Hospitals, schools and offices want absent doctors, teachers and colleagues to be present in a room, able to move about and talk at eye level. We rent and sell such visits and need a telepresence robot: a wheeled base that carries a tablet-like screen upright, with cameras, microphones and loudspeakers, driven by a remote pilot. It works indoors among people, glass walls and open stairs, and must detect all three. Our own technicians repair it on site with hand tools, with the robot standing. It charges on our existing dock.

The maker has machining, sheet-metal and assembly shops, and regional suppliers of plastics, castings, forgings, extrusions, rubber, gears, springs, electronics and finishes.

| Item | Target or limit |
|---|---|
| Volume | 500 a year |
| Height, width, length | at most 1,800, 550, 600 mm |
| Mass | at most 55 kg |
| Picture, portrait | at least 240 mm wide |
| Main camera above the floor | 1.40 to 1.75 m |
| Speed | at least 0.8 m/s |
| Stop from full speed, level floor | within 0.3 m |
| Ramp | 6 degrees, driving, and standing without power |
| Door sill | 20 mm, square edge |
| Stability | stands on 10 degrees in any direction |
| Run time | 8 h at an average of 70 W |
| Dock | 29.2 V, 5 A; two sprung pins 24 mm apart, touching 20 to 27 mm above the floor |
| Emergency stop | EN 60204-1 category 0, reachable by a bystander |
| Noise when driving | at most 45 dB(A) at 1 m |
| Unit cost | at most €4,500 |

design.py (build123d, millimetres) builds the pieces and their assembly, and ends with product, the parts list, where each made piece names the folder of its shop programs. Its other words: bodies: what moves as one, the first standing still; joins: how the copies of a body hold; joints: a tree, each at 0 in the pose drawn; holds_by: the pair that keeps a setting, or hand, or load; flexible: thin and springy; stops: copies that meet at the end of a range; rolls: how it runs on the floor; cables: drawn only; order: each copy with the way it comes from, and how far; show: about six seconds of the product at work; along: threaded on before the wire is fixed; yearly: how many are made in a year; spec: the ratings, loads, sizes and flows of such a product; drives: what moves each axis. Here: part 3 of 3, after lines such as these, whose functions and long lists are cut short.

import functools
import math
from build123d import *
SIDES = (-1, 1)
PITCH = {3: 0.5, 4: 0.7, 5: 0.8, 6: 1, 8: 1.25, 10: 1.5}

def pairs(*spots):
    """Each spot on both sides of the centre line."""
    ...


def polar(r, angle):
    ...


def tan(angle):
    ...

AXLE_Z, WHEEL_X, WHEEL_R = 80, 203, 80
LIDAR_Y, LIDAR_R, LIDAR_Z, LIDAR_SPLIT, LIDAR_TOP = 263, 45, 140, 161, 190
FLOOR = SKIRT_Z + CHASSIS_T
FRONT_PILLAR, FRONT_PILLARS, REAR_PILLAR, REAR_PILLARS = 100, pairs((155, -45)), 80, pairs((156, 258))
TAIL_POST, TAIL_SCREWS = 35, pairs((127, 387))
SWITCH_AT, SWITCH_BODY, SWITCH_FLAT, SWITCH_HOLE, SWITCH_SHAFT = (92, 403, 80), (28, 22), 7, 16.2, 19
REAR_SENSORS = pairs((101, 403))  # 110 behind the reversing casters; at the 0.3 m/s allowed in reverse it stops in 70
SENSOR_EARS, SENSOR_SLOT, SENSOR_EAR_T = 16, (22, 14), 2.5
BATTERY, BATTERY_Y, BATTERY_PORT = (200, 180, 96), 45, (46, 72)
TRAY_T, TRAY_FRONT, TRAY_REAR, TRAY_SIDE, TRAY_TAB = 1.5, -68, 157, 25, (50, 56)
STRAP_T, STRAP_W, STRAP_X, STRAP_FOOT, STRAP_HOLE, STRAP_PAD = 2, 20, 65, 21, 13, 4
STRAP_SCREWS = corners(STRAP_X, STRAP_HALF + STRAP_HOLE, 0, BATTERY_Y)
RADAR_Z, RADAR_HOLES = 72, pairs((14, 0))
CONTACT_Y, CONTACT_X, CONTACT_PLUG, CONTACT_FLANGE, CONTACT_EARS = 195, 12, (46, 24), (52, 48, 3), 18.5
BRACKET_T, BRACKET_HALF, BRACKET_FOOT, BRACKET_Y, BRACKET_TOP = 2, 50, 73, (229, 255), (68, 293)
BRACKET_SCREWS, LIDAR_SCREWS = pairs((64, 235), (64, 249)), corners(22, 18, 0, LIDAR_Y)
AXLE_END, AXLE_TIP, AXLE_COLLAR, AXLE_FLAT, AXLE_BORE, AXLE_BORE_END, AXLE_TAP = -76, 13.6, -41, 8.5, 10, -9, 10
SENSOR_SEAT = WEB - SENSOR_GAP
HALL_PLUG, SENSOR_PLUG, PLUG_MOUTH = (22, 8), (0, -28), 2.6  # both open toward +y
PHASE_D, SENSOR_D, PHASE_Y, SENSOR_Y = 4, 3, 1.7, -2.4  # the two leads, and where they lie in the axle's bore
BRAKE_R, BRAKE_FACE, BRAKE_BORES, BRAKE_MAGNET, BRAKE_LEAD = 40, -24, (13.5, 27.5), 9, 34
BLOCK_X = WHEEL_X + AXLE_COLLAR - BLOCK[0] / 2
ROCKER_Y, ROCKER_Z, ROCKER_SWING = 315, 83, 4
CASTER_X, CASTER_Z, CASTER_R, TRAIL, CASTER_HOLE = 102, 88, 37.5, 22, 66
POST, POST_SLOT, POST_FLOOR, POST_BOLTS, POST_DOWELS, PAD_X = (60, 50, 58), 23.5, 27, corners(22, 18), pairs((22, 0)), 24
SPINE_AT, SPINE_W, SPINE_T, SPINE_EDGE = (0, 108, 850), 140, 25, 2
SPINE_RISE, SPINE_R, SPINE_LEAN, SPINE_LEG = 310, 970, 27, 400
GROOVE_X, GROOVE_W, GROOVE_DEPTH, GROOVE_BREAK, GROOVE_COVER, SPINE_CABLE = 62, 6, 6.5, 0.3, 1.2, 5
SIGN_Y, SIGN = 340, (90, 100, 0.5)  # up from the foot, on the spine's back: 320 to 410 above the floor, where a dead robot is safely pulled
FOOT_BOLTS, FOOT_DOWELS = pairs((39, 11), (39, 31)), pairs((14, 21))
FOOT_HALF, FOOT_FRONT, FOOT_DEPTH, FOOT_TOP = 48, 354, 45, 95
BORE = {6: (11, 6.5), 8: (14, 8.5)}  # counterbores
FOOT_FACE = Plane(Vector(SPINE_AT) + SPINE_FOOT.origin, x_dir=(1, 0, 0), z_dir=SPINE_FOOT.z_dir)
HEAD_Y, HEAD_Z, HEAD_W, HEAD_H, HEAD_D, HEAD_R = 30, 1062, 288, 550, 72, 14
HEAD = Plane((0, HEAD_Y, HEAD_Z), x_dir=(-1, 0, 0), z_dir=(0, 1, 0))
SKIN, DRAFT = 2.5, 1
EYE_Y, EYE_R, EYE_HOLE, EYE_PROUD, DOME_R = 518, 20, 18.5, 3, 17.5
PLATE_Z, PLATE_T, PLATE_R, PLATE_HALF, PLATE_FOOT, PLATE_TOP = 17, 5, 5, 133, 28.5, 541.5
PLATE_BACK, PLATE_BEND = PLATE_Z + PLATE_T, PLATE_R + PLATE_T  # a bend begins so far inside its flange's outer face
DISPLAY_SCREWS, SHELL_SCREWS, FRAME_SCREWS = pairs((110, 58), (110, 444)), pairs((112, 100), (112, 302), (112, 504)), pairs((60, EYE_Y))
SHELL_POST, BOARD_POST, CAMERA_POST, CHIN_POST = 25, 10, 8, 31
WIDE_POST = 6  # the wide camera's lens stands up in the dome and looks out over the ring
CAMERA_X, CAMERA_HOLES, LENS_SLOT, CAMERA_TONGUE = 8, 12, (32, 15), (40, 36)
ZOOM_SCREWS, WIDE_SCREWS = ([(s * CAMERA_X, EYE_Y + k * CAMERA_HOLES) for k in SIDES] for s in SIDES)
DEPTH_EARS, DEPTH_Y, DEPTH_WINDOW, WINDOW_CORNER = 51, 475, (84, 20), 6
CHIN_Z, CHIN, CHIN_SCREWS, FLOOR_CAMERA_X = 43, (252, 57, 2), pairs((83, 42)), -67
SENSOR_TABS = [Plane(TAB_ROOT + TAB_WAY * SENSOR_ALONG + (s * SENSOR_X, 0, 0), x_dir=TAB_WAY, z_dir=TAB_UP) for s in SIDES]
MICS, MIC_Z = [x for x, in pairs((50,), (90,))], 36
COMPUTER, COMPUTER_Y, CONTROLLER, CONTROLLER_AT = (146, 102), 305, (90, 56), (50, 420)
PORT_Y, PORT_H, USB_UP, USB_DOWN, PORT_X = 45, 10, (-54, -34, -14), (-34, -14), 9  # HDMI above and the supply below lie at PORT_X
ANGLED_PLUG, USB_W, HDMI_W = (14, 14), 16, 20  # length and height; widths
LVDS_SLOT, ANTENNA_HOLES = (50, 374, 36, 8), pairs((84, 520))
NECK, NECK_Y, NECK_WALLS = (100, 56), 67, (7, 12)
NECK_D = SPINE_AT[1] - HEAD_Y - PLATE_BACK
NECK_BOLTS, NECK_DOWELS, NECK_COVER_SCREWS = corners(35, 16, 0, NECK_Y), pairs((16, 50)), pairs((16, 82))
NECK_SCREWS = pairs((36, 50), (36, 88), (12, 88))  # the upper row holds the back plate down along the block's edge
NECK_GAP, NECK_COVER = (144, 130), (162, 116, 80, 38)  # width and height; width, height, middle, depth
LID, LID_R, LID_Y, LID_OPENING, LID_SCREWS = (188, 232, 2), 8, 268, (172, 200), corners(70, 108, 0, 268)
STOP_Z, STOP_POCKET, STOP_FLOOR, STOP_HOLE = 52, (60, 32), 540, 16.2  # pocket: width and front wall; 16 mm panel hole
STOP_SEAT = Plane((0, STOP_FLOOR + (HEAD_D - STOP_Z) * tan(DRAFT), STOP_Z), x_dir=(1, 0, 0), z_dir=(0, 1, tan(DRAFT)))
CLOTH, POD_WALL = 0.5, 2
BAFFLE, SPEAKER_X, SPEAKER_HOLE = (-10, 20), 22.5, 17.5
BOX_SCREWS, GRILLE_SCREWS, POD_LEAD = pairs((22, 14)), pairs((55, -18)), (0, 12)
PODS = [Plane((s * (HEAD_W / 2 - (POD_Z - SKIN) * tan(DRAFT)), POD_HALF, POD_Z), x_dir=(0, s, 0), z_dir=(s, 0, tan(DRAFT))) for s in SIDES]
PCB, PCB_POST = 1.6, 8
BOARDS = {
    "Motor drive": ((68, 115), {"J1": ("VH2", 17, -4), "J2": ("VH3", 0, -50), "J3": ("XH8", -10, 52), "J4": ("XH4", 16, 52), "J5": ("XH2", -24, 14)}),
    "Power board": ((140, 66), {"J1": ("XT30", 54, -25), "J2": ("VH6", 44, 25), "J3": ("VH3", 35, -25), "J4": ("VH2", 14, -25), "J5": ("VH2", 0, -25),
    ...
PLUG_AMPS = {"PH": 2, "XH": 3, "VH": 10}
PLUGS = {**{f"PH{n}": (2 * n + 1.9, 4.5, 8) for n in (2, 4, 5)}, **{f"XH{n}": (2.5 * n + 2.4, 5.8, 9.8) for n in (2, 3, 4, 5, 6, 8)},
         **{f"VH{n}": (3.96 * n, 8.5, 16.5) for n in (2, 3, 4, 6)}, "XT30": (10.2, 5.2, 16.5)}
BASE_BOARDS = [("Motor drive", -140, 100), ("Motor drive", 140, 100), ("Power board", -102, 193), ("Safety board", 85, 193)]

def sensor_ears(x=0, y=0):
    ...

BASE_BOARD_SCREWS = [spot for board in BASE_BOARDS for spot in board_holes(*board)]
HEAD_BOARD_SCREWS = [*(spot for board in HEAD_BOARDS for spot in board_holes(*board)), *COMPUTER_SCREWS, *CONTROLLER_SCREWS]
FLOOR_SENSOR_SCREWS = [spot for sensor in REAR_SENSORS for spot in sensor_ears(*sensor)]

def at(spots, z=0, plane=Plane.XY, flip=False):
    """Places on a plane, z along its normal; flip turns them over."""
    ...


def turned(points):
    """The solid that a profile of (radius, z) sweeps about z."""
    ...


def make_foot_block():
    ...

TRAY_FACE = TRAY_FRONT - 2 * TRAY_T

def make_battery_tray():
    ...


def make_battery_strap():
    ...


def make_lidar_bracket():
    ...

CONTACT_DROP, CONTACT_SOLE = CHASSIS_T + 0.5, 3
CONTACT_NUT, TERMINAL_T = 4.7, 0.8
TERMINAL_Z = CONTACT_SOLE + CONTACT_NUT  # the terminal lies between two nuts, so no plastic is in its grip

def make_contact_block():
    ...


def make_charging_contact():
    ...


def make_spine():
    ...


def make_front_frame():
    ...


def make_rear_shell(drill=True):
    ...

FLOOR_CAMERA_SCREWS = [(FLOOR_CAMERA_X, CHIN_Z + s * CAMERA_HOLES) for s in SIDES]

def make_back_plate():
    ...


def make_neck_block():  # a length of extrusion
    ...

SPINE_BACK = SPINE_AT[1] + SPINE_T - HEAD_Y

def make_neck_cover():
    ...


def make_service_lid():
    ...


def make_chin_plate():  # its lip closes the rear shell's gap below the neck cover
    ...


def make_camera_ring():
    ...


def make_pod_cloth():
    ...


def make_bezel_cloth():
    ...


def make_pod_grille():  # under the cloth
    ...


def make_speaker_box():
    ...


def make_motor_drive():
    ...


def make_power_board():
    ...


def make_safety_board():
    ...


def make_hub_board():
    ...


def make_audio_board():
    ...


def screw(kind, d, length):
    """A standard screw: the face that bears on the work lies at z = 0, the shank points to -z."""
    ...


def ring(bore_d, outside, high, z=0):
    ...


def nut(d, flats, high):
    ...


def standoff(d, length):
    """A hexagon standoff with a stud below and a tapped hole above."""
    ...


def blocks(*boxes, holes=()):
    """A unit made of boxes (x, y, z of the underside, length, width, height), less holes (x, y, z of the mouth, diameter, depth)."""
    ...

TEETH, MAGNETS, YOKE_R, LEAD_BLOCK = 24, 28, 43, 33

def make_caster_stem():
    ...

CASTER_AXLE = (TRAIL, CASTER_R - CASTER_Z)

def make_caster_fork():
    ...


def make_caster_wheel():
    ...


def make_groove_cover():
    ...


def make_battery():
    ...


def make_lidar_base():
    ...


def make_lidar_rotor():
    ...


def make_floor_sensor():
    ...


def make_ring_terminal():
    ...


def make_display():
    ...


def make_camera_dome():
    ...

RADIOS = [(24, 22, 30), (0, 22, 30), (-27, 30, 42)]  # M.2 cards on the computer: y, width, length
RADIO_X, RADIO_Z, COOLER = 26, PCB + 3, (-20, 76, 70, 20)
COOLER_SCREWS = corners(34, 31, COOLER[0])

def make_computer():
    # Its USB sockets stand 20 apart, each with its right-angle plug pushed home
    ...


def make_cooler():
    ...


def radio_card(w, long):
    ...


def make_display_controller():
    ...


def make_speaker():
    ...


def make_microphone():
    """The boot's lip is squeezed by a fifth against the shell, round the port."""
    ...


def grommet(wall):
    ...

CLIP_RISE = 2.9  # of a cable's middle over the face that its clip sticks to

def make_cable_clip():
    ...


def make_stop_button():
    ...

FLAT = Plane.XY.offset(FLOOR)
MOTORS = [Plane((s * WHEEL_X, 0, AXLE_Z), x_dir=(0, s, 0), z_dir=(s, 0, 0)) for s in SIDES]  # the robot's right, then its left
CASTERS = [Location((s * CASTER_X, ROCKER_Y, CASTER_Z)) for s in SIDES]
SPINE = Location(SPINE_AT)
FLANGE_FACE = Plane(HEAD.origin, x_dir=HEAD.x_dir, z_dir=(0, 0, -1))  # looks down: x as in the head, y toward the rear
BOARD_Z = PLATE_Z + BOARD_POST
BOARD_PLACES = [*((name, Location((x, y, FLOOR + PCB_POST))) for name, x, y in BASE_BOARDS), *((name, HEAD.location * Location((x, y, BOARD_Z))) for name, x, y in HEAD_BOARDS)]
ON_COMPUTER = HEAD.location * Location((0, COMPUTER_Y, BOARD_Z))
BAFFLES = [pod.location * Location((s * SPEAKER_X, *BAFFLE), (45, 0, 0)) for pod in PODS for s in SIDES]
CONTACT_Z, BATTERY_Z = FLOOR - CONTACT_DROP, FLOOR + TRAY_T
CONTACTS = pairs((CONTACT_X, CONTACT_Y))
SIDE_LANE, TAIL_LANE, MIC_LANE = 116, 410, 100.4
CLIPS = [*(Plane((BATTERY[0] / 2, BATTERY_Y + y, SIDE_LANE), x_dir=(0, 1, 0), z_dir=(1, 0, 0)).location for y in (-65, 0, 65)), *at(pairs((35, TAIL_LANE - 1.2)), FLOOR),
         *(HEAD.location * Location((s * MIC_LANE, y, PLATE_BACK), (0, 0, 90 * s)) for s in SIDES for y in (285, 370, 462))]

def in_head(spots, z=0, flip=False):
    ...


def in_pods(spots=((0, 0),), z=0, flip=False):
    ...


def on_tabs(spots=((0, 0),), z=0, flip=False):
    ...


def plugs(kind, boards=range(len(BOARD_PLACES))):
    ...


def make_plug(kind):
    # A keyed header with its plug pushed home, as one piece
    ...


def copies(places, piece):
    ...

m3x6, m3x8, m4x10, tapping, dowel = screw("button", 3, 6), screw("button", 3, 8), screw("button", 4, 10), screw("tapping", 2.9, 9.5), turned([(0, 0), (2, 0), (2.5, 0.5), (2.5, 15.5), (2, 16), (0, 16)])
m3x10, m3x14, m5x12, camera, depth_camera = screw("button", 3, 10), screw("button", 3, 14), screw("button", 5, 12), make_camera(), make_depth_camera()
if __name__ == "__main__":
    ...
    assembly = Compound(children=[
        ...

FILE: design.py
        *copies(at(pairs((PAD_X, ROCKER_Y)), POST_FLOOR, FLAT, flip=True), turned([(0, 0), (5, 0), (4.2, -3), (0, -3)])),  # Rocker pad
        *copies(CASTERS, make_caster_stem()),  # Caster stem
        *copies(CASTERS, make_caster_fork()),  # Caster fork
        *copies([caster * Location((0, *CASTER_AXLE), (0, 90, 0)) for caster in CASTERS], make_caster_wheel()),  # Caster wheel
        Location((0, FOOT_FRONT, FLOOR)) * make_foot_block(),  # Foot block-1
        FLAT.location * make_battery_tray(),  # Battery tray-1
        Location((0, BATTERY_Y, BATTERY_Z)) * make_battery(),  # Battery-1
        *copies([Location((s * STRAP_X, BATTERY_Y, BATTERY_Z), (0, 0, 90)) for s in SIDES], make_battery_strap()),  # Battery strap
        *copies(at(pairs((STRAP_X, BATTERY_Y)), BATTERY_Z + BATTERY[2] + STRAP_PAD, flip=True), blocks((0, 0, 0, STRAP_W, 160, 1.5 * STRAP_PAD))),  # Battery pad
        *copies(at(STRAP_SCREWS, BATTERY_Z + STRAP_T), screw("cap", 5, 12)),  # Strap screw
        Location((0, TRAY_FACE, RADAR_Z), (-90, 0, 0)) * blocks((0, 0, -8, 40, 40, 8), holes=[(x, y, 0, 3, 6) for x, y in RADAR_HOLES]),  # Glass radar-1
        *copies([Location((x, TRAY_FACE + TRAY_T, RADAR_Z), (-90, 0, 0)) for x, _ in RADAR_HOLES], m3x6),  # Radar screw
        *copies(at(REAR_SENSORS, 0, FLAT) + on_tabs(), make_floor_sensor()),  # Floor sensor
        *copies(at(FLOOR_SENSOR_SCREWS, SENSOR_EAR_T, FLAT) + at(LIDAR_SCREWS, LIDAR_Z - BRACKET_T, flip=True), m3x8),  # Sensor screw
        *copies(on_tabs(sensor_ears(), SENSOR_EAR_T), m3x10),  # Tab screw
        Location((0, CONTACT_Y, FLOOR)) * make_contact_block(),  # Contact block-1
        *copies(at(CONTACTS, CONTACT_Z), make_charging_contact()),  # Charging contact
        *copies([Location((x, y, CONTACT_Z + TERMINAL_Z), (0, 0, 180 * (x > 0))) for x, y in CONTACTS], make_ring_terminal()),  # Ring terminal
        *copies(at(CONTACTS, CONTACT_Z + CONTACT_SOLE) + at(CONTACTS, CONTACT_Z + TERMINAL_Z + TERMINAL_T), nut(5, 8, CONTACT_NUT)),  # Contact nut
        Location((0, LIDAR_Y, FLOOR)) * make_lidar_bracket(),  # Lidar bracket-1
        Location((0, LIDAR_Y, LIDAR_Z)) * make_lidar_base(),  # Lidar base-1
        Location((0, LIDAR_Y, LIDAR_Z)) * make_lidar_rotor(),  # Lidar rotor-1
        *copies(at(BASE_BOARD_SCREWS, 0, FLAT), standoff(3, PCB_POST)),  # Base board post
        *copies([place for _, place in BOARD_PLACES[:2]], make_motor_drive()),  # Motor drive
        BOARD_PLACES[2][1] * make_power_board(),  # Power board-1
        BOARD_PLACES[3][1] * make_safety_board(),  # Safety board-1
        BOARD_PLACES[4][1] * make_hub_board(),  # Hub board-1
        BOARD_PLACES[5][1] * make_audio_board(),  # Audio board-1
        *copies(at(BASE_BOARD_SCREWS, PCB_POST + PCB, FLAT) + in_head(HEAD_BOARD_SCREWS, BOARD_Z + PCB), m3x6),  # Board screw
        *copies(plugs("PH2"), make_plug("PH2")),  # Plug PH2
        *copies(plugs("PH4"), make_plug("PH4")),  # Plug PH4
        *copies(plugs("PH5"), make_plug("PH5")),  # Plug PH5
        *copies(plugs("XH2"), make_plug("XH2")),  # Plug XH2
        *copies(plugs("XH3"), make_plug("XH3")),  # Plug XH3
        *copies(plugs("XH4"), make_plug("XH4")),  # Plug XH4
        *copies(plugs("XH5"), make_plug("XH5")),  # Plug XH5
        *copies(plugs("XH6"), make_plug("XH6")),  # Plug XH6
        *copies(plugs("XH8"), make_plug("XH8")),  # Plug XH8
        *copies(plugs("VH2"), make_plug("VH2")),  # Plug VH2
        *copies(plugs("VH3"), make_plug("VH3")),  # Plug VH3
        *copies(plugs("VH4"), make_plug("VH4")),  # Plug VH4
        *copies(plugs("VH6"), make_plug("VH6")),  # Plug VH6
        *copies(plugs("XT30"), make_plug("XT30")),  # Plug XT30
        SPINE * make_spine(),  # Spine-1
        *copies([SPINE * Location((s * GROOVE_X, 0, 0)) for s in SIDES], make_groove_cover()),  # Groove cover
        *copies(at([(0, SIGN_Y)], -SPINE_T, FOOT_FACE, flip=True), blocks((0, 0, 0, *SIGN))),  # Pull sign
        *copies(at(FOOT_BOLTS, BORE[8][1] - SPINE_T, FOOT_FACE, flip=True), screw("cap", 8, 30)),  # Spine bolt
        *copies(in_head(NECK_BOLTS, SPINE_BACK - BORE[6][1]), screw("cap", 6, 30)),  # Neck bolt
        HEAD.location * Location((0, NECK_Y, PLATE_BACK + NECK_D / 2), (90, 0, 0)) * make_neck_block(),  # Neck block-1

        *copies(in_head(NECK_SCREWS, PLATE_Z, flip=True), screw("button", 5, 16)),  # Neck screw
        HEAD.location * Location((0, NECK_COVER[2], HEAD_D)) * make_neck_cover(),  # Neck cover-1
        HEAD.location * Location((0, 0, PLATE_Z)) * make_back_plate(),  # Back plate-1
        HEAD.location * make_display(),  # Display-1
        HEAD.location * make_front_frame(),  # Front frame-1
        HEAD.location * Location((0, 0, -CLOTH)) * make_bezel_cloth(),  # Bezel cloth-1
        HEAD.location * make_rear_shell(),  # Rear shell-1
        HEAD.location * Location((0, LID_Y, HEAD_D - LID[2])) * make_service_lid(),  # Service lid-1
        FLANGE_FACE.offset(-SKIN).location * make_chin_plate(),  # Chin plate-1
        *copies(in_head(DISPLAY_SCREWS, PLATE_BACK) + in_head(SHELL_SCREWS, PLATE_Z + SHELL_POST + SKIN), screw("button", 4, 12)),  # Head screw
        *copies(in_head(NECK_COVER_SCREWS, SPINE_BACK + SKIN), m4x10),  # Neck cover screw
        *copies(in_head(FRAME_SCREWS, PLATE_BACK), screw("tapping", 2.9, 13)),  # Frame screw
        *copies(in_head(LID_SCREWS, HEAD_D) + in_pods(BOX_SCREWS + GRILLE_SCREWS, -SKIN, flip=True), tapping),  # Plastic screw
        *copies(in_head(SHELL_SCREWS, PLATE_Z), ring(4, 7.1, SHELL_POST)),  # Shell post
        *copies(in_head(HEAD_BOARD_SCREWS, PLATE_Z), ring(3, 4.2, BOARD_POST)),  # Head board post
        *copies(in_head(ZOOM_SCREWS, PLATE_Z), ring(3, 4.2, CAMERA_POST)),  # Camera post
        *copies(in_head(WIDE_SCREWS, PLATE_Z), ring(3, 4.2, WIDE_POST)),  # Wide camera post
        *copies(in_head(pairs((DEPTH_EARS, DEPTH_Y)), PLATE_Z), ring(3, 4.2, SHELL_POST)),  # Depth camera post
        *copies(at(FLOOR_CAMERA_SCREWS, -PLATE_FOOT - PLATE_T, FLANGE_FACE), ring(3, 4.2, 6)),  # Floor camera post
        *copies(at(CHIN_SCREWS, -PLATE_FOOT - PLATE_T, FLANGE_FACE), ring(3, 4.2, CHIN_POST)),  # Chin post
        *copies(at(pairs((DEPTH_EARS, CHIN_Z)), -PLATE_FOOT - PLATE_T, FLANGE_FACE, flip=True) + on_tabs(sensor_ears(), -PLATE_T, flip=True),
                turned([(1.5, -0.9), (2.1, -0.9), (2.1, 0), (3.15, 0), (3.15, 1.5), (1.5, 1.5)])),  # Clinch nut
        HEAD.location * Location((0, EYE_Y, 0)) * make_camera_ring(),  # Camera ring-1
        HEAD.location * Location((0, EYE_Y, 0)) * make_camera_dome(),  # Camera dome-1
        HEAD.location * Location((CAMERA_X, EYE_Y, PLATE_Z + WIDE_POST)) * camera,  # Wide camera-1
        HEAD.location * Location((-CAMERA_X, EYE_Y, PLATE_Z + CAMERA_POST)) * camera,  # Zoom camera-1
        FLANGE_FACE.location * Location((FLOOR_CAMERA_X, CHIN_Z, 6 + PCB - PLATE_FOOT - PLATE_T), (180, 0, 0)) * camera,  # Floor camera-1
        *copies(in_head([(0, DEPTH_Y)], PLATE_Z + SHELL_POST) + at([(0, CHIN_Z)], -PLATE_FOOT, FLANGE_FACE), depth_camera),  # Depth camera
        *copies(in_head(ZOOM_SCREWS, PLATE_Z + CAMERA_POST + PCB) + in_head(WIDE_SCREWS, PLATE_Z + WIDE_POST + PCB)
                + at(FLOOR_CAMERA_SCREWS, 6 + PCB - PLATE_FOOT - PLATE_T, FLANGE_FACE) + at(CHIN_SCREWS, CHIN[2] - SKIN, FLANGE_FACE), m3x6),  # Camera screw
        *copies(in_head(pairs((DEPTH_EARS, DEPTH_Y)), PLATE_Z + SHELL_POST + 2.5) + at(pairs((DEPTH_EARS, CHIN_Z)), 2.5 - PLATE_FOOT, FLANGE_FACE), m3x10),  # Depth camera screw
        ON_COMPUTER * make_computer(),  # Computer-1
        ON_COMPUTER * make_cooler(),  # Cooler-1
        *copies([ON_COMPUTER * place for place in at(COOLER_SCREWS, PCB + 5)], m3x8),  # Cooler screw
        *copies([ON_COMPUTER * Location((RADIO_X, y, RADIO_Z)) for y, _, _ in RADIOS[:2]], radio_card(*RADIOS[0][1:])),  # Wi-Fi radio
        ON_COMPUTER * Location((RADIO_X, RADIOS[2][0], RADIO_Z)) * radio_card(*RADIOS[2][1:]),  # Mobile radio-1
        *copies([ON_COMPUTER * Location((RADIO_X + long - 3, y, RADIO_Z + 0.8)) for y, _, long in RADIOS], screw("button", 3, 4)),  # Radio screw
        *copies(in_head(ANTENNA_HOLES, PLATE_Z), grommet(PLATE_T)),  # Plate grommet
        *copies(in_pods([POD_LEAD], -SKIN), grommet(SKIN)),  # Pod grommet
        *copies(CLIPS, make_cable_clip()),  # Cable clip
        *copies(in_head([*pairs((112, 520)), (-60, 536)], SKIN), blocks((0, 0, 0, 40, 12, 0.8))),  # Antenna
        HEAD.location * Location((*CONTROLLER_AT, BOARD_Z)) * make_display_controller(),  # Display controller-1
        *copies([HEAD.location * Location((x, PLATE_TOP, MIC_Z), (-90, 0, 0)) for x in MICS], make_microphone()),  # Microphone
        HEAD.location * STOP_SEAT.location * make_stop_button(),  # Stop button-1
        HEAD.location * STOP_SEAT.location * Location((0, 0, -SKIN), (180, 0, 0)) * nut(16, 19, 4),  # Stop button nut-1
        *copies(in_pods(), make_speaker_box()),  # Speaker box
        *copies([HEAD.location * baffle for baffle in BAFFLES], make_speaker()),  # Speaker
        *copies(in_pods(), make_pod_grille()),  # Pod grille
        *copies(in_pods(), make_pod_cloth()),  # Pod cloth
    ])


# ======== Cables

def lead(d, finish, *route):
    """A cable along a route of corners, each rounded to a little over three diameters."""
    route = [Vector(point) for point in route]
    ways = [(b - a).normalized() for a, b in zip(route, route[1:])]
    through = [(route[0], ways[0])]
    for corner, before, after in zip(route[1:], ways, ways[1:]):
        turn, middle = before.get_angle(after), (before + after).normalized()
        if turn < 8:
            through.append((corner, middle))
            continue
        r = 3.15 * d
        reach, rise = r * tan(turn / 2), r / math.cos(math.radians(turn / 2)) - r
        through += [(corner - before * reach, before), (corner + (after - before).normalized() * rise, middle), (corner + after * reach, after)]
    through.append((route[-1], ways[-1]))
    return {"d": d, "finish": finish + " rubber", "through": [["base", [round(v, 2) for v in point], [round(v, 3) for v in way]] for point, way in through]}


def plug(board, name, level, shift=0):
    """The two corners by which a cable leaves a plug: its mouth, and a point straight off it at that level of the base or the head."""
    title, place = BOARD_PLACES[board]
    kind, x, y = BOARDS[title][1][name]
    return [(place * Location((x + shift, y, z))).position for z in (PCB + PLUGS[kind][2], level - (FLOOR + PCB_POST if board < len(BASE_BOARDS) else BOARD_Z))]


def into(board, name, level, shift=0):
    return plug(board, name, level, shift)[::-1]


def head(*points):
    return [HEAD.from_local_coords(point) for point in points]


def up_spine(s):
    """From the cable way under the rocker, round the spine's foot, up one groove and over the top."""
    depth, x = SPINE_T - GROOVE_DEPTH + SPINE_CABLE / 2 + 0.15, s * GROOVE_X
    bend = [Vector(SPINE_AT) + Vector(x, SPINE_R - y, -z) for y, z in (polar(SPINE_R - depth, SPINE_LEAN * k / 9) for k in range(9, -1, -1))]
    turn = FOOT_FACE.from_local_coords((x, -16, -depth))
    return [(s * 5.5, 280, turn.Z), (s * 5.5, turn.Y, turn.Z), turn, *(FOOT_FACE.from_local_coords((x, y, -depth)) for y in (40, 200, 360)), *bend,
            *head((-x, -100, SPINE_BACK - SPINE_T + depth), (-x, 60, SPINE_BACK - SPINE_T + depth), (-x, 118, SPINE_BACK - SPINE_T + depth))]


def to_switch():
    """Through the cable ways under the rocker and the spine's foot, then behind the spine to the main switch's blade terminals."""
    y, z = 421.5, 64
    return [(0, 282, WAY_Z), (0, y, WAY_Z), (30, y, z), (72, y, z), (SWITCH_AT[0] - 8, SWITCH_AT[1] + 11.5, z)]


def from_motor(motor, start, y, d, out):
    """Along the sensor board's back, through the lead clamp and the axle's window, and so far out of its end."""
    z = SENSOR_SEAT + d / 2
    return [motor.from_local_coords(point) for point in ((0, start, z), (0, y, z), (0, y, AXLE_END - out))]


def port(x, way, reach):
    """The two corners by which a lead leaves an angled plug of the computer, upward or downward."""
    mouth = PORT_Y + ANGLED_PLUG[0] - 4.5
    return [(x, COMPUTER_Y + way * y, PLUG_Z) for y in (mouth, mouth + reach)]


RIGHT, LEFT, POWER, SAFETY, HUB, AUDIO = range(6)
FLANK_X, WAY_Z, PORT_Z = BATTERY[0] / 2 + CLIP_RISE, 49.7, BATTERY_Z + BATTERY_PORT[1]
PLUG_Z = BOARD_Z + PCB + PORT_H + 8.4
AXLE_X, HALL_Z, BRAKE_Z = WHEEL_X + AXLE_END, SENSOR_SEAT + 1.5, AXLE_Z + BRAKE_LEAD

# Rails: 25.6 V (29.2 V on the dock) from the battery through the 15 A fuse (1.5 mm2).
#   Through the 16 A relay and a 7 A fuse each (0.75 mm2) to the motor drives: 7.5 A phase peak, 6.6 A from the battery with the brake held open.
#   Through a 5 A fuse and the main switch (0.75 mm2) to the power board's 5 V, 2 A (safety board, lidar, radar, rear floor sensors) and up the spine to the hub board.
#   The hub board makes 15 V, 3 A (computer), 12 V, 3 A (display, audio) and 5 V, 1 A (USB, front floor sensors).
#   The dock charges at 29.2 V, 5 A through the contacts, a 7 A fuse and a blocking diode. The safety board reads the contacts' voltage, and the battery's gauge over CAN.
# Each motor: three phases from its drive's J2; Hall latches and encoder through the sensor board to its J3; CAN and enable from the safety board to its J4.
# Each brake: from its drive's J5 (0.25 mm2), 0.5 A to open and then 1.5 W by PWM; the drive reads its current. It closes at rest, and whenever its lead, the supply or enable is lost.
# Stop: one contact of the button feeds the main relay's coil and the other returns it, in series with the safety board's transistor. Enable is taken from that coil,
#   so either contact or the safety board opens the relay, stops the precharge, blocks the gate drivers and cuts both brakes' coils, so that their springs close them.
#   The relay cannot close until the drives' capacitors have filled through a PTC. The safety board reads both contacts and the drives' rail, and so finds a welded relay.
# Main switch: ON and OFF. To push the robot, the touchscreen opens the brakes, and the stop button still closes them; a dead one is drawn along against them with 100 N.
# The fan and radios hang on the computer; cameras on its USB ports or the hub board; speakers and microphones on the audio board.
cables = [
    *(lead(3.5, colour, (3.6 * s - BATTERY_PORT[0], BATTERY_Y + BATTERY[1] / 2 + 3, PORT_Z), *into(POWER, "J1", PORT_Z, 2.5 * s)) for s, colour in ((-1, "black"), (1, "red"))),
    lead(3, "grey", (BATTERY_PORT[0], BATTERY_Y + BATTERY[1] / 2 + 3, PORT_Z), (BATTERY_PORT[0], 160, PORT_Z), *into(SAFETY, "J4", PORT_Z)),
    *(lead(3, colour, (s * (CONTACT_X - 8.6), CONTACT_Y, CONTACT_Z + TERMINAL_Z + 12), (s * (CONTACT_X - 8.6), CONTACT_Y, 80 + 2 * s), *into(POWER, "J3", 80 + 2 * s, 4 * s)) for s, colour in ((-1, "red"), (1, "black"))),
    lead(5, "red", *plug(POWER, "J2", 81), (0, 218, 81), (0, 252, 81), *to_switch()),
    *(lead(3, "orange", (s * (WHEEL_X + AXLE_COLLAR), 0, BRAKE_Z), (s * BLOCK_X, 0, BRAKE_Z), (s * BLOCK_X, 50, BRAKE_Z), *into(k, "J5", BRAKE_Z)) for k, s in enumerate(SIDES)),
    lead(5, "red", *plug(POWER, "J5", 84), (-120, 140, 84), *into(RIGHT, "J1", 84)),
    lead(5, "red", *plug(POWER, "J4", 100), (-56, 186, 100), (157, 186, 100), *into(LEFT, "J1", 100)),
    lead(4, "grey", *plug(POWER, "J7", 73), (-112, 184, 73), (34, 184, 73), *into(SAFETY, "J1", 73)),
    lead(3, "grey", *plug(SAFETY, "J2", 68), (60, 158, 68), (-108, 158, 68), *into(RIGHT, "J4", 68)),
    lead(3, "grey", *plug(SAFETY, "J5", 68), *into(LEFT, "J4", 68)),
    *(lead(PHASE_D, "orange", *from_motor(motor, LEAD_BLOCK, PHASE_Y, PHASE_D, 16), (s * (AXLE_X - 16), 50, AXLE_Z + PHASE_Y), *into(k, "J2", AXLE_Z + PHASE_Y))
      for k, (s, motor) in enumerate(zip(SIDES, MOTORS))),
    *(lead(2, "grey", *(motor.from_local_coords((x, y, HALL_Z)) for x, y in ((3.5, LEAD_BLOCK), (3.5, 28.5), (HALL_PLUG[0], 20), (HALL_PLUG[0], HALL_PLUG[1] + PLUG_MOUTH)))) for motor in MOTORS),
    *(lead(SENSOR_D, "grey", *from_motor(motor, SENSOR_PLUG[1] + PLUG_MOUTH, SENSOR_Y, SENSOR_D, 21), (s * (AXLE_X - 21), 152, AXLE_Z + SENSOR_Y), *into(k, "J3", AXLE_Z + SENSOR_Y))
      for k, (s, motor) in enumerate(zip(SIDES, MOTORS))),
    lead(3, "grey", *plug(SAFETY, "J7", 68), (60, 208, 68), (16, 208, 64), (-22, 226, 50), (-18, 262, 41), (-10.5, 282, 41), (-10.5, TAIL_LANE, 41), (-70, TAIL_LANE, 41), (-90, TAIL_LANE, 45)),
    lead(3, "grey", *plug(SAFETY, "J8", 74), (76, 224, 74), (24, 224, 70), (20, 262, 41), (10.5, 282, 41), (10.5, TAIL_LANE, 41), (70, TAIL_LANE, 41), (90, TAIL_LANE, 45)),
    lead(3, "grey", *plug(SAFETY, "J3", SIDE_LANE), (FLANK_X, -40, SIDE_LANE), (FLANK_X, TRAY_FACE - 4, 85), (20, TRAY_FACE - 4, 85)),
    lead(3, "grey", *plug(SAFETY, "J6", 110), (0, 217, 110), (0, LIDAR_Y, 110), (0, LIDAR_Y, LIDAR_Z)),
    lead(SPINE_CABLE, "red", *plug(POWER, "J6", 98), (-20, 218, 98), (-12, 252, 64), *up_spine(-1), into(HUB, "J1", 0)[1]),
    lead(SPINE_CABLE, "blue", *plug(SAFETY, "J9", 94), (90, 210, 94), (20, 210, 94), (12, 252, 62), *up_spine(1), into(HUB, "J2", 0)[1]),
    lead(4, "red", *plug(HUB, "J3", 60), *head((PORT_X, COMPUTER_Y - PORT_Y, 60), (PORT_X, COMPUTER_Y - PORT_Y, BOARD_Z + PCB + PORT_H))),
    lead(3, "blue", *plug(HUB, "J7", 50), *head(*port(USB_DOWN[0], -1, 20)[::-1])),
    lead(3, "red", *plug(HUB, "J4", 50), *head((82, 240, 50), (82, 398, 50), (82, 398, 37))),
    lead(3, "red", *plug(HUB, "J5", 48), *into(AUDIO, "J2", 48)),
    lead(3, "blue", *plug(HUB, "J8", 48), *into(AUDIO, "J1", 48)),
    lead(3, "blue", *plug(HUB, "J9", 50), *head((-80, 235, 50), (-80, 392, 50), (-50, 398, 36), (-10, 398, 36), (14, 398, 33))),
    lead(4, "yellow", *plug(HUB, "J6", 65), *head((-62, 240, 65), (-62, 450, 65), (-62, 498, STOP_Z), (0, 498, STOP_Z), STOP_SEAT.from_local_coords((0, 0, -28)))),
    lead(3, "blue", *plug(HUB, "J10", 54), *head((-74, 138, 54), (-74, 100, 54), (FLOOR_CAMERA_X, 60, CHIN_Z), (FLOOR_CAMERA_X, PLATE_FOOT + 1, CHIN_Z))),
    *(lead(3, "grey", *plug(HUB, name, 50), *head((math.copysign(90, tab.origin.X), 84, 50), tab.from_local_coords((0, 0, 30)), tab.from_local_coords((0, 0, 13)))) for name, tab in zip(("J11", "J12"), SENSOR_TABS)),
    lead(4, "black", *head(*port(PORT_X, 1, 14.5), (CONTROLLER_AT[0], 374, PLUG_Z), (CONTROLLER_AT[0], 388.5, PLUG_Z))),
    lead(1, "white", *head((50, 393, 32), (*LVDS_SLOT[:2], 32), (*LVDS_SLOT[:2], 16))),
    *(lead(3, "blue", *head((x, EYE_Y, PLATE_Z + post + PCB + 3), (x, EYE_Y, 39.5), (x - 20, 450, 39.5), *port(usb, 1, 50)[::-1])) for x, post, usb in zip((-CAMERA_X, CAMERA_X), (CAMERA_POST, WIDE_POST), USB_UP)),
    lead(3, "blue", *head((0, DEPTH_Y - 12.5, 58), (0, 420, 58), *port(USB_UP[2], 1, 20)[::-1])),
    lead(3, "blue", *head((45, 17, 50), (66, 17, 50), (70, 20, 66), (78, 70, 66), (78, 180, 66), (40, 224, 54), *port(USB_DOWN[1], -1, 26)[::-1])),
    *(lead(2, "grey", *head((x, PLATE_TOP - PLATE_T - 0.5, MIC_Z), (x, 502, MIC_Z), (lane, 480, PLATE_BACK + CLIP_RISE), (lane, 268, PLATE_BACK + CLIP_RISE), (lane, 250, level)), *into(AUDIO, name, level))
      for x, lane, level, name in zip(sorted(MICS), (-MIC_LANE - 2, 2 - MIC_LANE, MIC_LANE - 2, MIC_LANE + 2), (45, 55, 55, 45), ("J5", "J6", "J7", "J8"))),
    lead(1.2, "black", *head((94, 520, 3.9), (84, 520, 3.9), (84, 520, 25), (84, 385, 25), (78, 362, 44), (44, 329, 44), (44, 329, 34))),
    *(lead(1.2, "black", *head((x, y, 3.9), (-84 + dx, 520 + dx, 3.9), (-84 + dx, 520 + dx, 25), (-84 + dx, 364 + dx, 25), (20, 362 + dx, 25), (34 - dx, 362 + dx, 42), (34 - dx, card, 42), (34 - dx, card, 34)))
      for x, y, dx, card in ((-94, 519, -1, 305), (-74, 532, 1, 278))),
    *(lead(2.2, "black", *plug(AUDIO, name, 47 + 1.5 * (1 + k), 2.5 * k), *head((s * (130 + 1.5 * k), 140, 47 + 1.5 * (1 + k))),
           *head(*(pod.from_local_coords(p) for p in ((1.2 * k * s, POD_LEAD[1], 1.5 * k - 13), (1.2 * k * s, POD_LEAD[1], 11), (k * s * (SPEAKER_X - 9), -3.6, 13.6)))))
      for s, pod, name in zip(SIDES, PODS, ("J3", "J4")) for k in SIDES),
]


# ======== The product

def some(name, *numbers):
    """Copies by number: one, or from the first to the last."""
    return [f"{name}-{n}" for n in range(numbers[0], numbers[-1] + 1)]


def put(names, way=None, travel=60):
    step = {"put": [names] if isinstance(names, str) else names}
    return {**step, "from": list(way), "travel": travel} if way else step


def made(name, material, finish, **more):
    return {name: {"folder": name.lower().replace(" ", "_"), "material": material, "finish": finish, **more}}


def bought(what, finish=None, grams=None, material=None, threads=None):
    return {key: value for key, value in dict(bought=what, finish=finish, grams=grams, material=material, threads=threads).items() if value}


def thread(d, start, end, male=False, pitch=None):
    return {"male": male, "d": d, "pitch": pitch or PITCH[d], "from": list(start), "to": list(end)}


def hexagon_post(d, length, material, grams):
    return bought(f"hexagon standoff M{d} x {length}, male-female", material, grams, material,
                  [thread(d, (0, 0, 0), (0, 0, 1 - 2 * d), True), thread(d, (0, 0, length), (0, 0, length - min(3 * d, length - 2)))])


def plug_names(board):
    return [name for kind in PLUGS for name in some(f"Plug {kind}", len(plugs(kind, range(board))) + 1, len(plugs(kind, range(board + 1))))]


BOARD_NAMES = ["Motor drive-1", "Motor drive-2", "Power board-1", "Safety board-1", "Hub board-1", "Audio board-1"]
ABOVE, BELOW, FRONT, BEHIND = (0, 0, 1), (0, 0, -1), (0, -1, 0), (0, 1, 0)
OFF_FOOT, OFF_TAB, OFF_STOP = tuple(-FOOT_FACE.z_dir), on_tabs()[0].z_axis.direction, (HEAD.location * STOP_SEAT.location).z_axis.direction


def up_the_spine(length):
    return [round(v, 1) for v in FOOT_FACE.y_dir * length]


def group(name, *steps):
    return {"group": name, "steps": list(steps)}


def block_steps(n, s):
    out = (s, 0, 0)
    return [group(f"block {n}", put(f"Axle block-{n}"), put([f"Brake body-{n}", f"Brake disc-{n}"], out), put(some("Brake screw", 3 * n - 2, 3 * n), out)), put(f"@block {n}", ABOVE)]


def motor_steps(n, s):
    out, inward = (s, 0, 0), (-s, 0, 0)
    own = lambda *names: [f"{name}-{n}" for name in names]
    return [
        group(f"motor {n}",
              put(own("Axle")), put(own("Wave washer"), out),
              group(f"cover {n}", put(own("Inner cover")), put(own("Large bearing inner ring", "Large bearing outer ring"), inward), put(own("Encoder ring"), out)),
              put(f"@cover {n}", out), put(own("Key"), ABOVE, 10),
              group(f"stator {n}", put(own("Stator carrier")), put(own("Stator core", "Stator winding"), out), put(own("Lead clamp"), inward),
                    put(own("Wheel sensor board"), inward), put(some("Sensor board screw", 3 * n - 2, 3 * n), inward)),
              put(f"@stator {n}", out), put(own("Grommet"), inward),
              group(f"rim {n}", put(own("Rim")), put(own("Magnet ring"), inward), put(own("Tyre"), inward), put(own("Outer cover"), out), put(some("Cover screw", 6 * n + 7, 6 * n + 12), out),
                    put(own("Small bearing inner ring", "Small bearing outer ring"), out)),
              # The small bearing rides on a 15 mm guide bar, screwed into the axle's end for this step, which keeps the magnets off the teeth
              put(f"@rim {n}", out), put(some("Cover screw", 6 * n - 5, 6 * n), inward, 20),
              put(own("End washer"), out), put(own("End screw"), out)),
        put(f"@motor {n}", out, 120)]


def board_steps(boards, way):
    return [step for k in boards for step in (group(BOARD_NAMES[k], put(BOARD_NAMES[k]), put(plug_names(k), way, 20)), put("@" + BOARD_NAMES[k], way, 120))]


def pod_steps(n, pod):
    out = (HEAD.location * pod.location).z_axis.direction
    first = 1 + 4 * n
    return [put(f"Pod grommet-{n}", out, 20), group(f"box {n}", put(f"Speaker box-{n}"), put(some("Speaker", 2 * n - 1, 2 * n), (HEAD.location * BAFFLES[2 * n - 1]).z_axis.direction, 20)),
            put(f"@box {n}", out), put(some("Plastic screw", first, first + 1), -out, 20),
            group(f"grille {n}", put(f"Pod grille-{n}"), put(f"Pod cloth-{n}", out)),
            put(f"@grille {n}", out), put(some("Plastic screw", first + 2, first + 3), -out, 20)]


# Cables are laid and plugged before the cover over them goes on; the motors' leads get their plug housings after passing the axle
order = [
    put("Chassis-1"), put(some("Dowel", 1, 8), ABOVE),
    *block_steps(1, -1), *block_steps(2, 1), put("Foot block-1", ABOVE), put(some("Block screw", 1, 8), BELOW), put(some("Foot screw", 1, 4), BELOW),
    group("rocker", put("Rocker post-1"), put(some("Rocker pad", 1, 2), ABOVE),
          group("beam", put("Rocker beam-1"), put("Rocker bush-1", BEHIND), put("Rocker bush-2", FRONT),
                *(put([f"Caster {part}-{n}" for part in ("stem", "fork", "wheel")], BELOW) for n in (1, 2))),
          put("@beam", ABOVE, 100), put("Pivot screw-1", FRONT, 80), put("Pivot washer-1", BEHIND), put("Pivot nut-1", BEHIND)),
    put("@rocker", ABOVE, 120), put(some("Block screw", 9, 12), BELOW), put("Sill skid-1", BELOW), put(some("Skid screw", 1, 2), BELOW),
    put("Bumper strip-1", ABOVE), put(some("Base screw", 1, 4), ABOVE),
    *motor_steps(1, -1), *motor_steps(2, 1), put(some("Axle cap", 1, 2), ABOVE), put(some("Cap screw", 1, 8), ABOVE),
    group("contacts", put("Contact block-1"), put(some("Charging contact", 1, 2), BELOW), put(some("Contact nut", 1, 2), ABOVE), put(some("Ring terminal", 1, 2), ABOVE), put(some("Contact nut", 3, 4), ABOVE)),
    put("@contacts", ABOVE), put(some("Base screw", 9, 10), ABOVE),
    put(some("Floor sensor", 1, 2), ABOVE), put(some("Sensor screw", 1, 4), ABOVE),
    group("switch", put("Switch bracket-1"), put("Main switch-1", BELOW, 80), put("Switch nut-1", ABOVE), put("Switch knob-1", ABOVE)), put("@switch", ABOVE), put(some("Base screw", 23, 24), ABOVE),
    put(some("Base board post", 1, 16) + some("Tail post", 1, 2), ABOVE), *board_steps(range(4), ABOVE), put(some("Board screw", 1, 16), ABOVE),
    group("tray", put("Battery tray-1"), put("Glass radar-1", FRONT), put(some("Radar screw", 1, 2), BEHIND)),
    put("@tray", ABOVE, 120), put("Battery-1", ABOVE, 140), put(some("Cable clip", 1, 3), (1, 0, 0), 10), put(some("Cable clip", 4, 5), ABOVE),
    *(step for n in (1, 2) for step in (group(f"strap {n}", put(f"Battery strap-{n}"), put(f"Battery pad-{n}", BELOW, 120)), put(f"@strap {n}", ABOVE, 120))), put(some("Strap screw", 1, 4), ABOVE, 120),
    group("lidar", put("Lidar bracket-1"), put(["Lidar base-1", "Lidar rotor-1"], ABOVE), put(some("Sensor screw", 5, 8), BELOW)),
    put("@lidar", ABOVE, 120), put(some("Base screw", 5, 8), ABOVE, 160),
    put(["Right splash wall-1", "Left splash wall-1"], ABOVE, 130), put(some("Base screw", 17, 22), ABOVE, 130),
    put(some("Front pillar", 1, 2) + some("Rear pillar", 1, 2), ABOVE), put(some("Ball stud", 1, 2), ABOVE),
    group("spine", put("Spine-1"), put(some("Dowel", 9, 10), FOOT_FACE.z_dir), put(some("Dowel", 11, 12), FRONT)),
    put("@spine", OFF_FOOT, 100), put(some("Spine bolt", 1, 4), OFF_FOOT), put(some("Groove cover", 1, 2), BEHIND), put("Pull sign-1", OFF_FOOT),
    group("shell", put("Base shell-1"), put(some("Stud socket", 1, 2), BELOW)),
    {"put": ["@shell"], "path": [[0, 0, 50], up_the_spine(150), [0, -400, 0]]}, put(some("Base screw", 15, 16), ABOVE),
    {"put": ["Deck insert-1"], "path": [[0, 0, 5], up_the_spine(12), [300, 0, 0]]}, put(some("Base screw", 13, 14), ABOVE, 12),
    {"put": ["Tail cover-1"], "path": [[0, 0, 80], [0, 90, 0]]}, put(some("Base screw", 11, 12), ABOVE),
    *(put(f"Wheel disc-{n}", (s, 0, 0)) for n, s in enumerate(SIDES, 1)),
    group("head", put("Back plate-1"), put(some("Clinch nut", 3, 6), -OFF_TAB, 20), put(some("Floor sensor", 3, 4), OFF_TAB, 30), put(some("Tab screw", 1, 4), OFF_TAB, 30),
          put(some("Shell post", 1, 6) + some("Head board post", 1, 16) + some("Camera post", 1, 2) + some("Wide camera post", 1, 2) + some("Depth camera post", 1, 2), FRONT),
          put(some("Floor camera post", 1, 2) + some("Chin post", 1, 2) + some("Clinch nut", 1, 2), ABOVE, 40),
          put(some("Plate grommet", 1, 2), BEHIND), put("Neck block-1", BEHIND), put(some("Neck screw", 1, 6), FRONT), put(some("Microphone", 1, 4), ABOVE),
          put(["Floor camera-1", "Depth camera-2"], BELOW), put(some("Camera screw", 5, 6) + some("Depth camera screw", 3, 4), BELOW),
          group("face", put("Front frame-1"), put(["Camera ring-1", "Bezel cloth-1"], FRONT), put("Camera dome-1", FRONT), put(some("Antenna", 1, 3), BEHIND), put("Display-1", BEHIND)),
          put("@face", FRONT), put(some("Head screw", 1, 4) + some("Frame screw", 1, 2), BEHIND),
          put(["Wide camera-1", "Zoom camera-1", "Depth camera-1", "Display controller-1"], BEHIND), put(some("Camera screw", 1, 4) + some("Depth camera screw", 1, 2), BEHIND),
          *board_steps((HUB, AUDIO), BEHIND), put("Computer-1", BEHIND), put("Cooler-1", BEHIND), put(some("Board screw", 17, 32) + some("Cooler screw", 1, 4), BEHIND),
          put(["Wi-Fi radio-1", "Wi-Fi radio-2", "Mobile radio-1"], BEHIND),  # each card goes into its socket at a slant and is pressed flat
          put(some("Radio screw", 1, 3), BEHIND), put(some("Cable clip", 6, 11), BEHIND)),
    put("@head", FRONT, 100), put(some("Neck bolt", 1, 4), BEHIND),
    group("rear", put("Rear shell-1"), *pod_steps(1, PODS[0]), *pod_steps(2, PODS[1]), put("Stop button-1", OFF_STOP), put("Stop button nut-1", -OFF_STOP, 35)),
    put("@rear", BEHIND, 140), put(some("Head screw", 5, 10), BEHIND), put("Chin plate-1", BELOW), put(some("Camera screw", 7, 8), BELOW),
    put(["Neck cover-1", "Service lid-1"], BEHIND), put(some("Neck cover screw", 1, 2) + some("Plastic screw", 1, 4), BEHIND),
]

COVER, BLACK, ALLOY, STEEL = "#2c2c2e plastic", "#141415 plastic", "aluminium 6061-T6", "mild steel S235"
MOTOR = "frameless brushless outrunner 110 x 22, 24 V, 3 ohm, 1.6 N m/A, 4 N m rated, 12 N m peak, three Hall latches in its slots"
CASTER, LIDAR = "swivel castor 75 x 22, polyurethane tread, M10 stem, 50 kg", "360 degree scanning lidar 90 mm, 5 V 2 W, with its spindle motor"
BRAKE = "slim spring-applied holding brake 80 x 17, 4 N m, 24 V, 12 W to open and 1.5 W to hold, friction disc for a 48 mm square hub"
WHEEL_PARTS = ("Brake disc", "Rim", "Magnet ring", "Inner cover", "Outer cover", "Encoder ring", "Tyre", "Wheel disc", "Large bearing outer ring", "Small bearing outer ring")
HANDS = ((1, "right", -1), (2, "left", 1))
WHEEL_SPEED = round(math.degrees(890 / WHEEL_R))  # 3.2 km/h

product = {
    "name": "Telepresence robot",
    "yearly": 500,
    "pieces": {
        **made("Chassis", "structural steel S355", "#202022 paint"), **made("Base shell", "PC-ABS", COVER), **made("Tail cover", "PC-ABS", COVER), **made("Deck insert", "PC-ABS", COVER),
        **made("Bumper strip", "aluminium 6063-T6", "aluminium"),
        **made("Axle block", ALLOY, "aluminium"), **made("Axle cap", STEEL, "zinc steel"), **made("Axle", "alloy steel 42CrMo4", "blackened steel"),
        **made("Stator carrier", ALLOY, "aluminium"), **made("End washer", STEEL, "zinc steel"), **made("Rim", ALLOY, "aluminium"),
        **made("Inner cover", ALLOY, "aluminium"), **made("Outer cover", ALLOY, "aluminium"), **made("Tyre", "rubber NR", "black rubber"), **made("Wheel disc", "ABS", COVER),
        **made("Rocker post", ALLOY, "aluminium"), **made("Rocker beam", STEEL, "zinc steel"), **made("Foot block", ALLOY, "aluminium"),
        **made("Battery tray", "galvanised steel DX51D", "zinc steel"), **made("Battery strap", "galvanised steel DX51D", "zinc steel"), **made("Lidar bracket", "galvanised steel DX51D", "zinc steel"),
        **made("Right splash wall", "galvanised steel DX51D", "zinc steel"), **made("Left splash wall", "galvanised steel DX51D", "zinc steel"),
        **made("Switch bracket", "galvanised steel DX51D", "zinc steel"), **made("Sill skid", "acetal (POM)", BLACK), **made("Lead clamp", "PA6-GF30", BLACK),
        **made("Contact block", "PBT-GF30 V0", BLACK), **made("Charging contact", "brass C360", "gold"),
        **made("Spine", ALLOY, "#6a6b6d anodised aluminium"), **made("Neck block", "aluminium 6063-T6", "aluminium"),
        **made("Neck cover", "PC-ABS", COVER), **made("Back plate", "aluminium 5052-H32", "aluminium"), **made("Front frame", "PC-ABS", COVER), **made("Rear shell", "PC-ABS", COVER),
        **made("Service lid", "ABS", COVER), **made("Chin plate", "aluminium 5052-H32", "#2c2c2e paint"), **made("Camera ring", ALLOY, "#1c1c1d anodised aluminium"),
        **made("Speaker box", "ABS", BLACK), **made("Pod grille", "ABS", BLACK), **made("Pod cloth", "fabric", "#2e2e2f fabric"), **made("Bezel cloth", "fabric", "#2e2e2f fabric"),
        **{name: made(name, "FR4", "green plastic")[name] for name in (*BOARDS, "Wheel sensor board")},
        "Stator core": bought("stator of " + MOTOR, "steel", 560, "electrical steel"), "Stator winding": bought("stator of " + MOTOR, "copper", 330, "copper"),
        "Magnet ring": bought("magnet ring of " + MOTOR, "steel", 380, "steel"),
        "Brake body": bought(BRAKE, "zinc steel", 390, "steel"), "Brake disc": bought(BRAKE, "#4a4038 plastic", 10),
        "Encoder ring": bought("incremental magnetic encoder ring 48 x 60 x 3, 64 poles", "#3b302c plastic", 12),
        # Both bearings are sealed on each side; balls, cages and seals are left out
        "Large bearing inner ring": bought("BEARING 6004"), "Large bearing outer ring": bought("BEARING 6004"),
        "Small bearing inner ring": bought("BEARING 6002"), "Small bearing outer ring": bought("BEARING 6002"),
        "Key": bought("parallel key DIN 6885 AB 5 x 5 x 8", "steel", 1.5, "steel"), "Grommet": bought("two-hole rubber strain-relief grommet for a 10 mm bore, leads of 4 and 3 mm", "black rubber", 0.9, "rubber"),
        **{name: bought(f"rubber grommet for an 8 mm hole in a {wall} mm wall", "black rubber", 0.4, "rubber") for name, wall in (("Plate grommet", PLATE_T), ("Pod grommet", SKIN))},
        "Wave washer": {**bought("bearing preload wave washer 20.3 x 26 x 0.3, 1.5 high when free", "steel", 0.5, "spring steel"), "flexible": True},  # drawn flat
        "Cable clip": bought("self-adhesive nylon cable clip 12 x 14", "white plastic", 0.4, "PA6"),
        "Rocker bush": bought("flanged plain bearing 10 x 14 x 9, polymer", "#d8d0a0 plastic", 1.5, "acetal (POM)"),
        "Pivot screw": bought("shoulder screw ISO 7379 10 x 50, M8", "blackened steel", 45, "steel", [thread(8, (0, 0, -50), (0, 0, -63), True)]),
        "Pivot washer": bought("ISO7089 M8"), "Pivot nut": bought("ISO7040 M8"),
        "Rocker pad": bought("self-adhesive buffer 10 x 3, polyurethane 90 Shore A", "black rubber", 0.3, "TPU"),
        "Groove cover": bought("push-in cover strip for a 6 mm groove, cut to length", "#5c5d5f rubber", 10, "TPE"),
        "Pull sign": bought("self-adhesive polycarbonate sign 90 x 100 x 0.5, PULL BACKWARD, GRIP HERE", "yellow plastic", 5),
        "Caster stem": bought(CASTER, "zinc steel", 45, "steel", [thread(10, (0, 0, 0), (0, 0, 10), True)]), "Caster fork": bought(CASTER, "zinc steel", 110, "steel"),
        "Caster wheel": bought(CASTER, "#55565a plastic", 85, "polyurethane"),
        "Battery": bought("LiFePO4 battery pack 25.6 V 24 Ah with BMS protection, thermistor and coulomb-counting gauge, XT60 outlet and CAN port", "#23406e plastic", 5600),
        "Battery pad": bought("self-adhesive EPDM foam tape 20 x 6", "black foam", 2, "foam"),
        "Glass radar": bought("60 GHz radar module for glass detection, 5 V 0.5 W", BLACK, 18, None, [thread(3, (x, y, 0), (x, y, -6)) for x, y in RADAR_HOLES]),
        "Floor sensor": bought("time-of-flight sensor, 8 x 8 zones over 45 degrees, 4 m, CAN, 5 V 0.6 W", BLACK, 6),
        "Lidar base": bought(LIDAR, BLACK, 130, None, [thread(3, (x, y - LIDAR_Y, 0), (x, y - LIDAR_Y, 8)) for x, y in LIDAR_SCREWS]), "Lidar rotor": bought(LIDAR, BLACK, 70),

        "Main switch": bought("rotary cam switch 28 mm, on-off, 10 A at 48 V DC, 6.3 mm blade terminals, 16 mm fixing", BLACK, 30, None, [thread(16, (0, 0, 0), (0, 0, 5), True, 1)]),
        "Switch knob": bought("push-on wing knob for a 6 mm D shaft", BLACK, 3, "ABS"),
        "Ring terminal": bought("ring terminal M5, upright barrel", "tin", 1.5, "copper"), "Contact nut": bought("ISO4032 M5"),
        "Front pillar": hexagon_post(4, FRONT_PILLAR, "zinc steel", 32), "Rear pillar": hexagon_post(4, REAR_PILLAR, "zinc steel", 26), "Tail post": hexagon_post(4, TAIL_POST, "zinc steel", 11),
        "Ball stud": bought("flanged ball stud M4, 6 mm ball", "zinc steel", 4, "steel", [thread(4, (0, 0, 0), (0, 0, -7), True)]),
        "Stud socket": bought("rubber socket 10 x 8 for a 6 mm ball stud", "black rubber", 0.6, "rubber"),
        "Base board post": hexagon_post(3, PCB_POST, "brass", 1.7), "Dowel": bought("ISO2338 5x16"),
        **{f"Plug {kind}": bought(("Amass XT30, 15 A" if kind == "XT30" else f"JST {kind[:2]} {kind[2]}-pole, {PLUG_AMPS[kind[:2]]} A") + ", keyed header with its plug",
                                  "yellow plastic" if kind == "XT30" else "white plastic", 2) for kind in PLUGS},
        "Display": bought("21.5 inch full-HD LCD with bonded touch glass, 12 V 15 W", "#08080a plastic", 2500, "glass", [thread(4, (x, y, PLATE_Z), (x, y, PLATE_Z - 8)) for x, y in DISPLAY_SCREWS]),
        "Display controller": bought("HDMI to LVDS and USB touch controller board, 12 V", "green plastic", 45),
        "Computer": bought("3.5 inch single-board computer 12-28 V 25 W", "green plastic", 220, None,
                           [*(thread(3, (RADIO_X + long - 3, y, RADIO_Z), (RADIO_X + long - 3, y, 0)) for y, _, long in RADIOS), *(thread(3, (*spot, PCB), (*spot, -2)) for spot in COOLER_SCREWS)]),
        "Cooler": bought("processor heat sink with fan 12 V 1.5 W", "aluminium", 120, "aluminium"),
        "Wi-Fi radio": bought("M.2 2230 Wi-Fi card", "steel", 3), "Mobile radio": bought("M.2 3042 4G card", "steel", 6), "Antenna": bought("self-adhesive flex antenna 40 x 12", "#b07a30 plastic", 1),
        "Wide camera": bought("USB camera module, full HD, 180 degree lens, 5 V", BLACK, 12), "Zoom camera": bought("USB camera module, 4K, 5 V", BLACK, 12),
        "Floor camera": bought("USB camera module, full HD, 160 degree lens, 5 V", BLACK, 12), "Depth camera": bought("USB stereo depth camera 90 x 25 x 25, 5 V", "#8c8e92 paint", 75),
        "Camera dome": bought("smoked glass lens dome 35 mm", "#2a2c30 glass", 4, "glass"),
        "Speaker": bought("loudspeaker 40 mm, 8 ohm 4 W, with adhesive gasket", BLACK, 30), "Microphone": bought("electret microphone in a rubber boot", "black rubber", 1, "rubber"),
        "Stop button": bought("emergency stop button 16 mm, latching, 2 NC, 30 V 3 A", "red plastic", 18, None, [thread(16, (0, 0, 0), (0, 0, -10), True, 1)]),
        **{name: bought("panel nut M16 x 1", BLACK, 2, None, [thread(16, (0, 0, 0), (0, 0, 4), False, 1)]) for name in ("Stop button nut", "Switch nut")},
        # The pillars and the machine screws of the chassis, the motors and the spine carry a thread-locking patch; the covers' screws don't
        **{name: bought(what) for what, names in {
            "ISO7380 M3x4": ["Radio screw"], "ISO7380 M3x6": ["Radar screw", "Board screw", "Camera screw"], "ISO7380 M3x8": ["Sensor screw", "Cooler screw"],
            "ISO7380 M3x10": ["Cover screw", "Tab screw", "Depth camera screw"], "ISO7380 M3x14": ["Sensor board screw", "Brake screw"], "ISO7380 M4x10": ["Base screw", "Neck cover screw"], "ISO7380 M4x12": ["Head screw"],
            "ISO7380 M5x12": ["Skid screw"], "ISO7380 M5x16": ["Neck screw"], "ISO7380 M6x10": ["End screw"],
            "ISO4762 M5x12": ["Strap screw"], "ISO4762 M6x30": ["Neck bolt"], "ISO4762 M6x35": ["Cap screw"], "ISO4762 M8x30": ["Spine bolt"], "TAPPING 2.9x9.5": ["Plastic screw"], "TAPPING 2.9x13": ["Frame screw"],
            "ISO10642 M6x25": ["Block screw"], "ISO10642 M8x25": ["Foot screw"], "CLINCH M3": ["Clinch nut"],
            "STANDOFF M4x25": ["Shell post"], "STANDOFF M3x10": ["Head board post"], "STANDOFF M3x8": ["Camera post"], "STANDOFF M3x25": ["Depth camera post"],
            "STANDOFF M3x6": ["Floor camera post", "Wide camera post"], "STANDOFF M3x31": ["Chin post"]}.items() for name in names},
    },
    "bodies": {
        "base": ["Chassis-1"],
        **{f"{hand} wheel": [*(f"{part}-{n}" for part in WHEEL_PARTS), *some("Cover screw", 6 * n - 5, 6 * n), *some("Cover screw", 6 * n + 7, 6 * n + 12)] for n, hand, _ in HANDS},
        "rocker": ["Rocker beam-1", *some("Rocker bush", 1, 2), *some("Caster stem", 1, 2)],
        **{f"{hand} fork": [f"Caster fork-{n}"] for n, hand, _ in HANDS}, **{f"{hand} caster": [f"Caster wheel-{n}"] for n, hand, _ in HANDS},
        "lidar": ["Lidar rotor-1"],
    },
    "joins": [
        *([f"{a}-{n}", f"{b}-{n}", how] for n in (1, 2) for a, b, how in (
            ("Stator core", "Stator carrier", "glue"), ("Magnet ring", "Rim", "glue"), ("Tyre", "Rim", "glue"), ("Encoder ring", "Inner cover", "glue"), ("Wheel disc", "Outer cover", "snap"),
            ("Large bearing outer ring", "Inner cover", "press"), ("Small bearing outer ring", "Outer cover", "press"), ("Grommet", "Axle", "press"),
            ("Pod cloth", "Pod grille", "glue"), ("Battery pad", "Battery strap", "glue"), ("Stud socket", "Ball stud", "snap"))),
        *([name, host, how] for names, host, how in (
            (some("Dowel", 1, 8), "Chassis-1", "press"), (some("Dowel", 9, 12), "Spine-1", "press"),
            (some("Groove cover", 1, 2), "Spine-1", "clamp"),  # pushed in, each strip springs against both walls of its groove and pulls out by hand
            (["Switch knob-1"], "Main switch-1", "press"), (some("Stud socket", 1, 2), "Base shell-1", "press"), (some("Rocker bush", 1, 2), "Rocker beam-1", "press"),
            (some("Rocker pad", 1, 2), "Rocker post-1", "glue"), (some("Cable clip", 1, 3), "Battery-1", "glue"), (some("Cable clip", 4, 5), "Chassis-1", "glue"),
            (some("Cable clip", 6, 11), "Back plate-1", "glue"), (some("Pod grommet", 1, 2), "Rear shell-1", "press"),
            (["Display-1", "Camera ring-1", "Bezel cloth-1", *some("Antenna", 1, 3)], "Front frame-1", "glue"), (["Camera dome-1"], "Camera ring-1", "glue"), (["Pull sign-1"], "Spine-1", "glue"),
            (some("Speaker", 1, 2), "Speaker box-1", "glue"), (some("Speaker", 3, 4), "Speaker box-2", "glue"),
            ([*some("Shell post", 1, 6), *some("Head board post", 1, 16), *some("Camera post", 1, 2), *some("Wide camera post", 1, 2), *some("Depth camera post", 1, 2), *some("Floor camera post", 1, 2),
              *some("Chin post", 1, 2), *some("Clinch nut", 1, 6), *some("Microphone", 1, 4), *some("Plate grommet", 1, 2)], "Back plate-1", "press"),
            # Only the header is soldered; its plug is crimped to the cable and pulls off
            *((plug_names(k), board, "solder") for k, board in enumerate(BOARD_NAMES))) for name in names),
    ],
    "joints": [
        *({"name": f"{hand} wheel", "type": "hinge", "on": "base", "moves": f"{hand} wheel", "at": [s * WHEEL_X, 0, AXLE_Z], "axis": [1, 0, 0]} for _, hand, s in HANDS),
        {"name": "rocker", "type": "hinge", "on": "base", "moves": "rocker", "at": [0, ROCKER_Y, ROCKER_Z], "axis": [0, 1, 0], "range": [-ROCKER_SWING, ROCKER_SWING],
         "holds_by": "load"},  # nothing holds it: both casters stand on the floor, and it swings where that is uneven
        *({"name": f"{hand} swivel", "type": "hinge", "on": "rocker", "moves": f"{hand} fork", "at": [s * CASTER_X, ROCKER_Y, CASTER_Z - 8], "axis": [0, 0, 1]} for _, hand, s in HANDS),
        *({"name": f"{hand} caster", "type": "hinge", "on": f"{hand} fork", "moves": f"{hand} caster", "at": [s * CASTER_X, ROCKER_Y + TRAIL, CASTER_R], "axis": [1, 0, 0]} for _, hand, s in HANDS),
        {"name": "lidar", "type": "hinge", "on": "base", "moves": "lidar", "at": [0, LIDAR_Y, LIDAR_SPLIT + 10], "axis": [0, 0, 1]},
    ],
    "stops": [{"joint": "rocker", "at": s * ROCKER_SWING, "between": ["Rocker beam-1", f"Rocker pad-{n}"]} for n, _, s in HANDS],
    "drives": [*({"joint": f"{hand} wheel", "by": [f"Stator core-{n}", f"Magnet ring-{n}"], "rated": 4, "peak": 12, "speed": WHEEL_SPEED, "brake": True} for n, hand, _ in HANDS),
               {"joint": "lidar", "by": ["Lidar base-1", "Lidar rotor-1"], "rated": 0.005, "peak": 0.01, "speed": 3600, "brake": False}],
    "rolls": {"along": list(FRONT), "wheels": [*([f"{hand} wheel", f"Tyre-{n}"] for n, hand, _ in HANDS), *([f"{hand} caster", f"Caster wheel-{n}"] for n, hand, _ in HANDS)]},
    "cables": cables,
    "order": order,
    "show": [{"light": True, "seconds": 0.5}, {"move": {"roll": 900, "lidar": 1440}, "seconds": 2.5},
             {"move": {"roll": 830, "right swivel": 180, "left swivel": -180, "lidar": 2160}, "seconds": 1}, {"move": {"roll": 0, "lidar": 3600}, "seconds": 2.5}],
    "spec": {"size": [456, 525, 1612], "grams": 45400, "volts": 25.6, "watts": 70, "run_hours": 8},
}
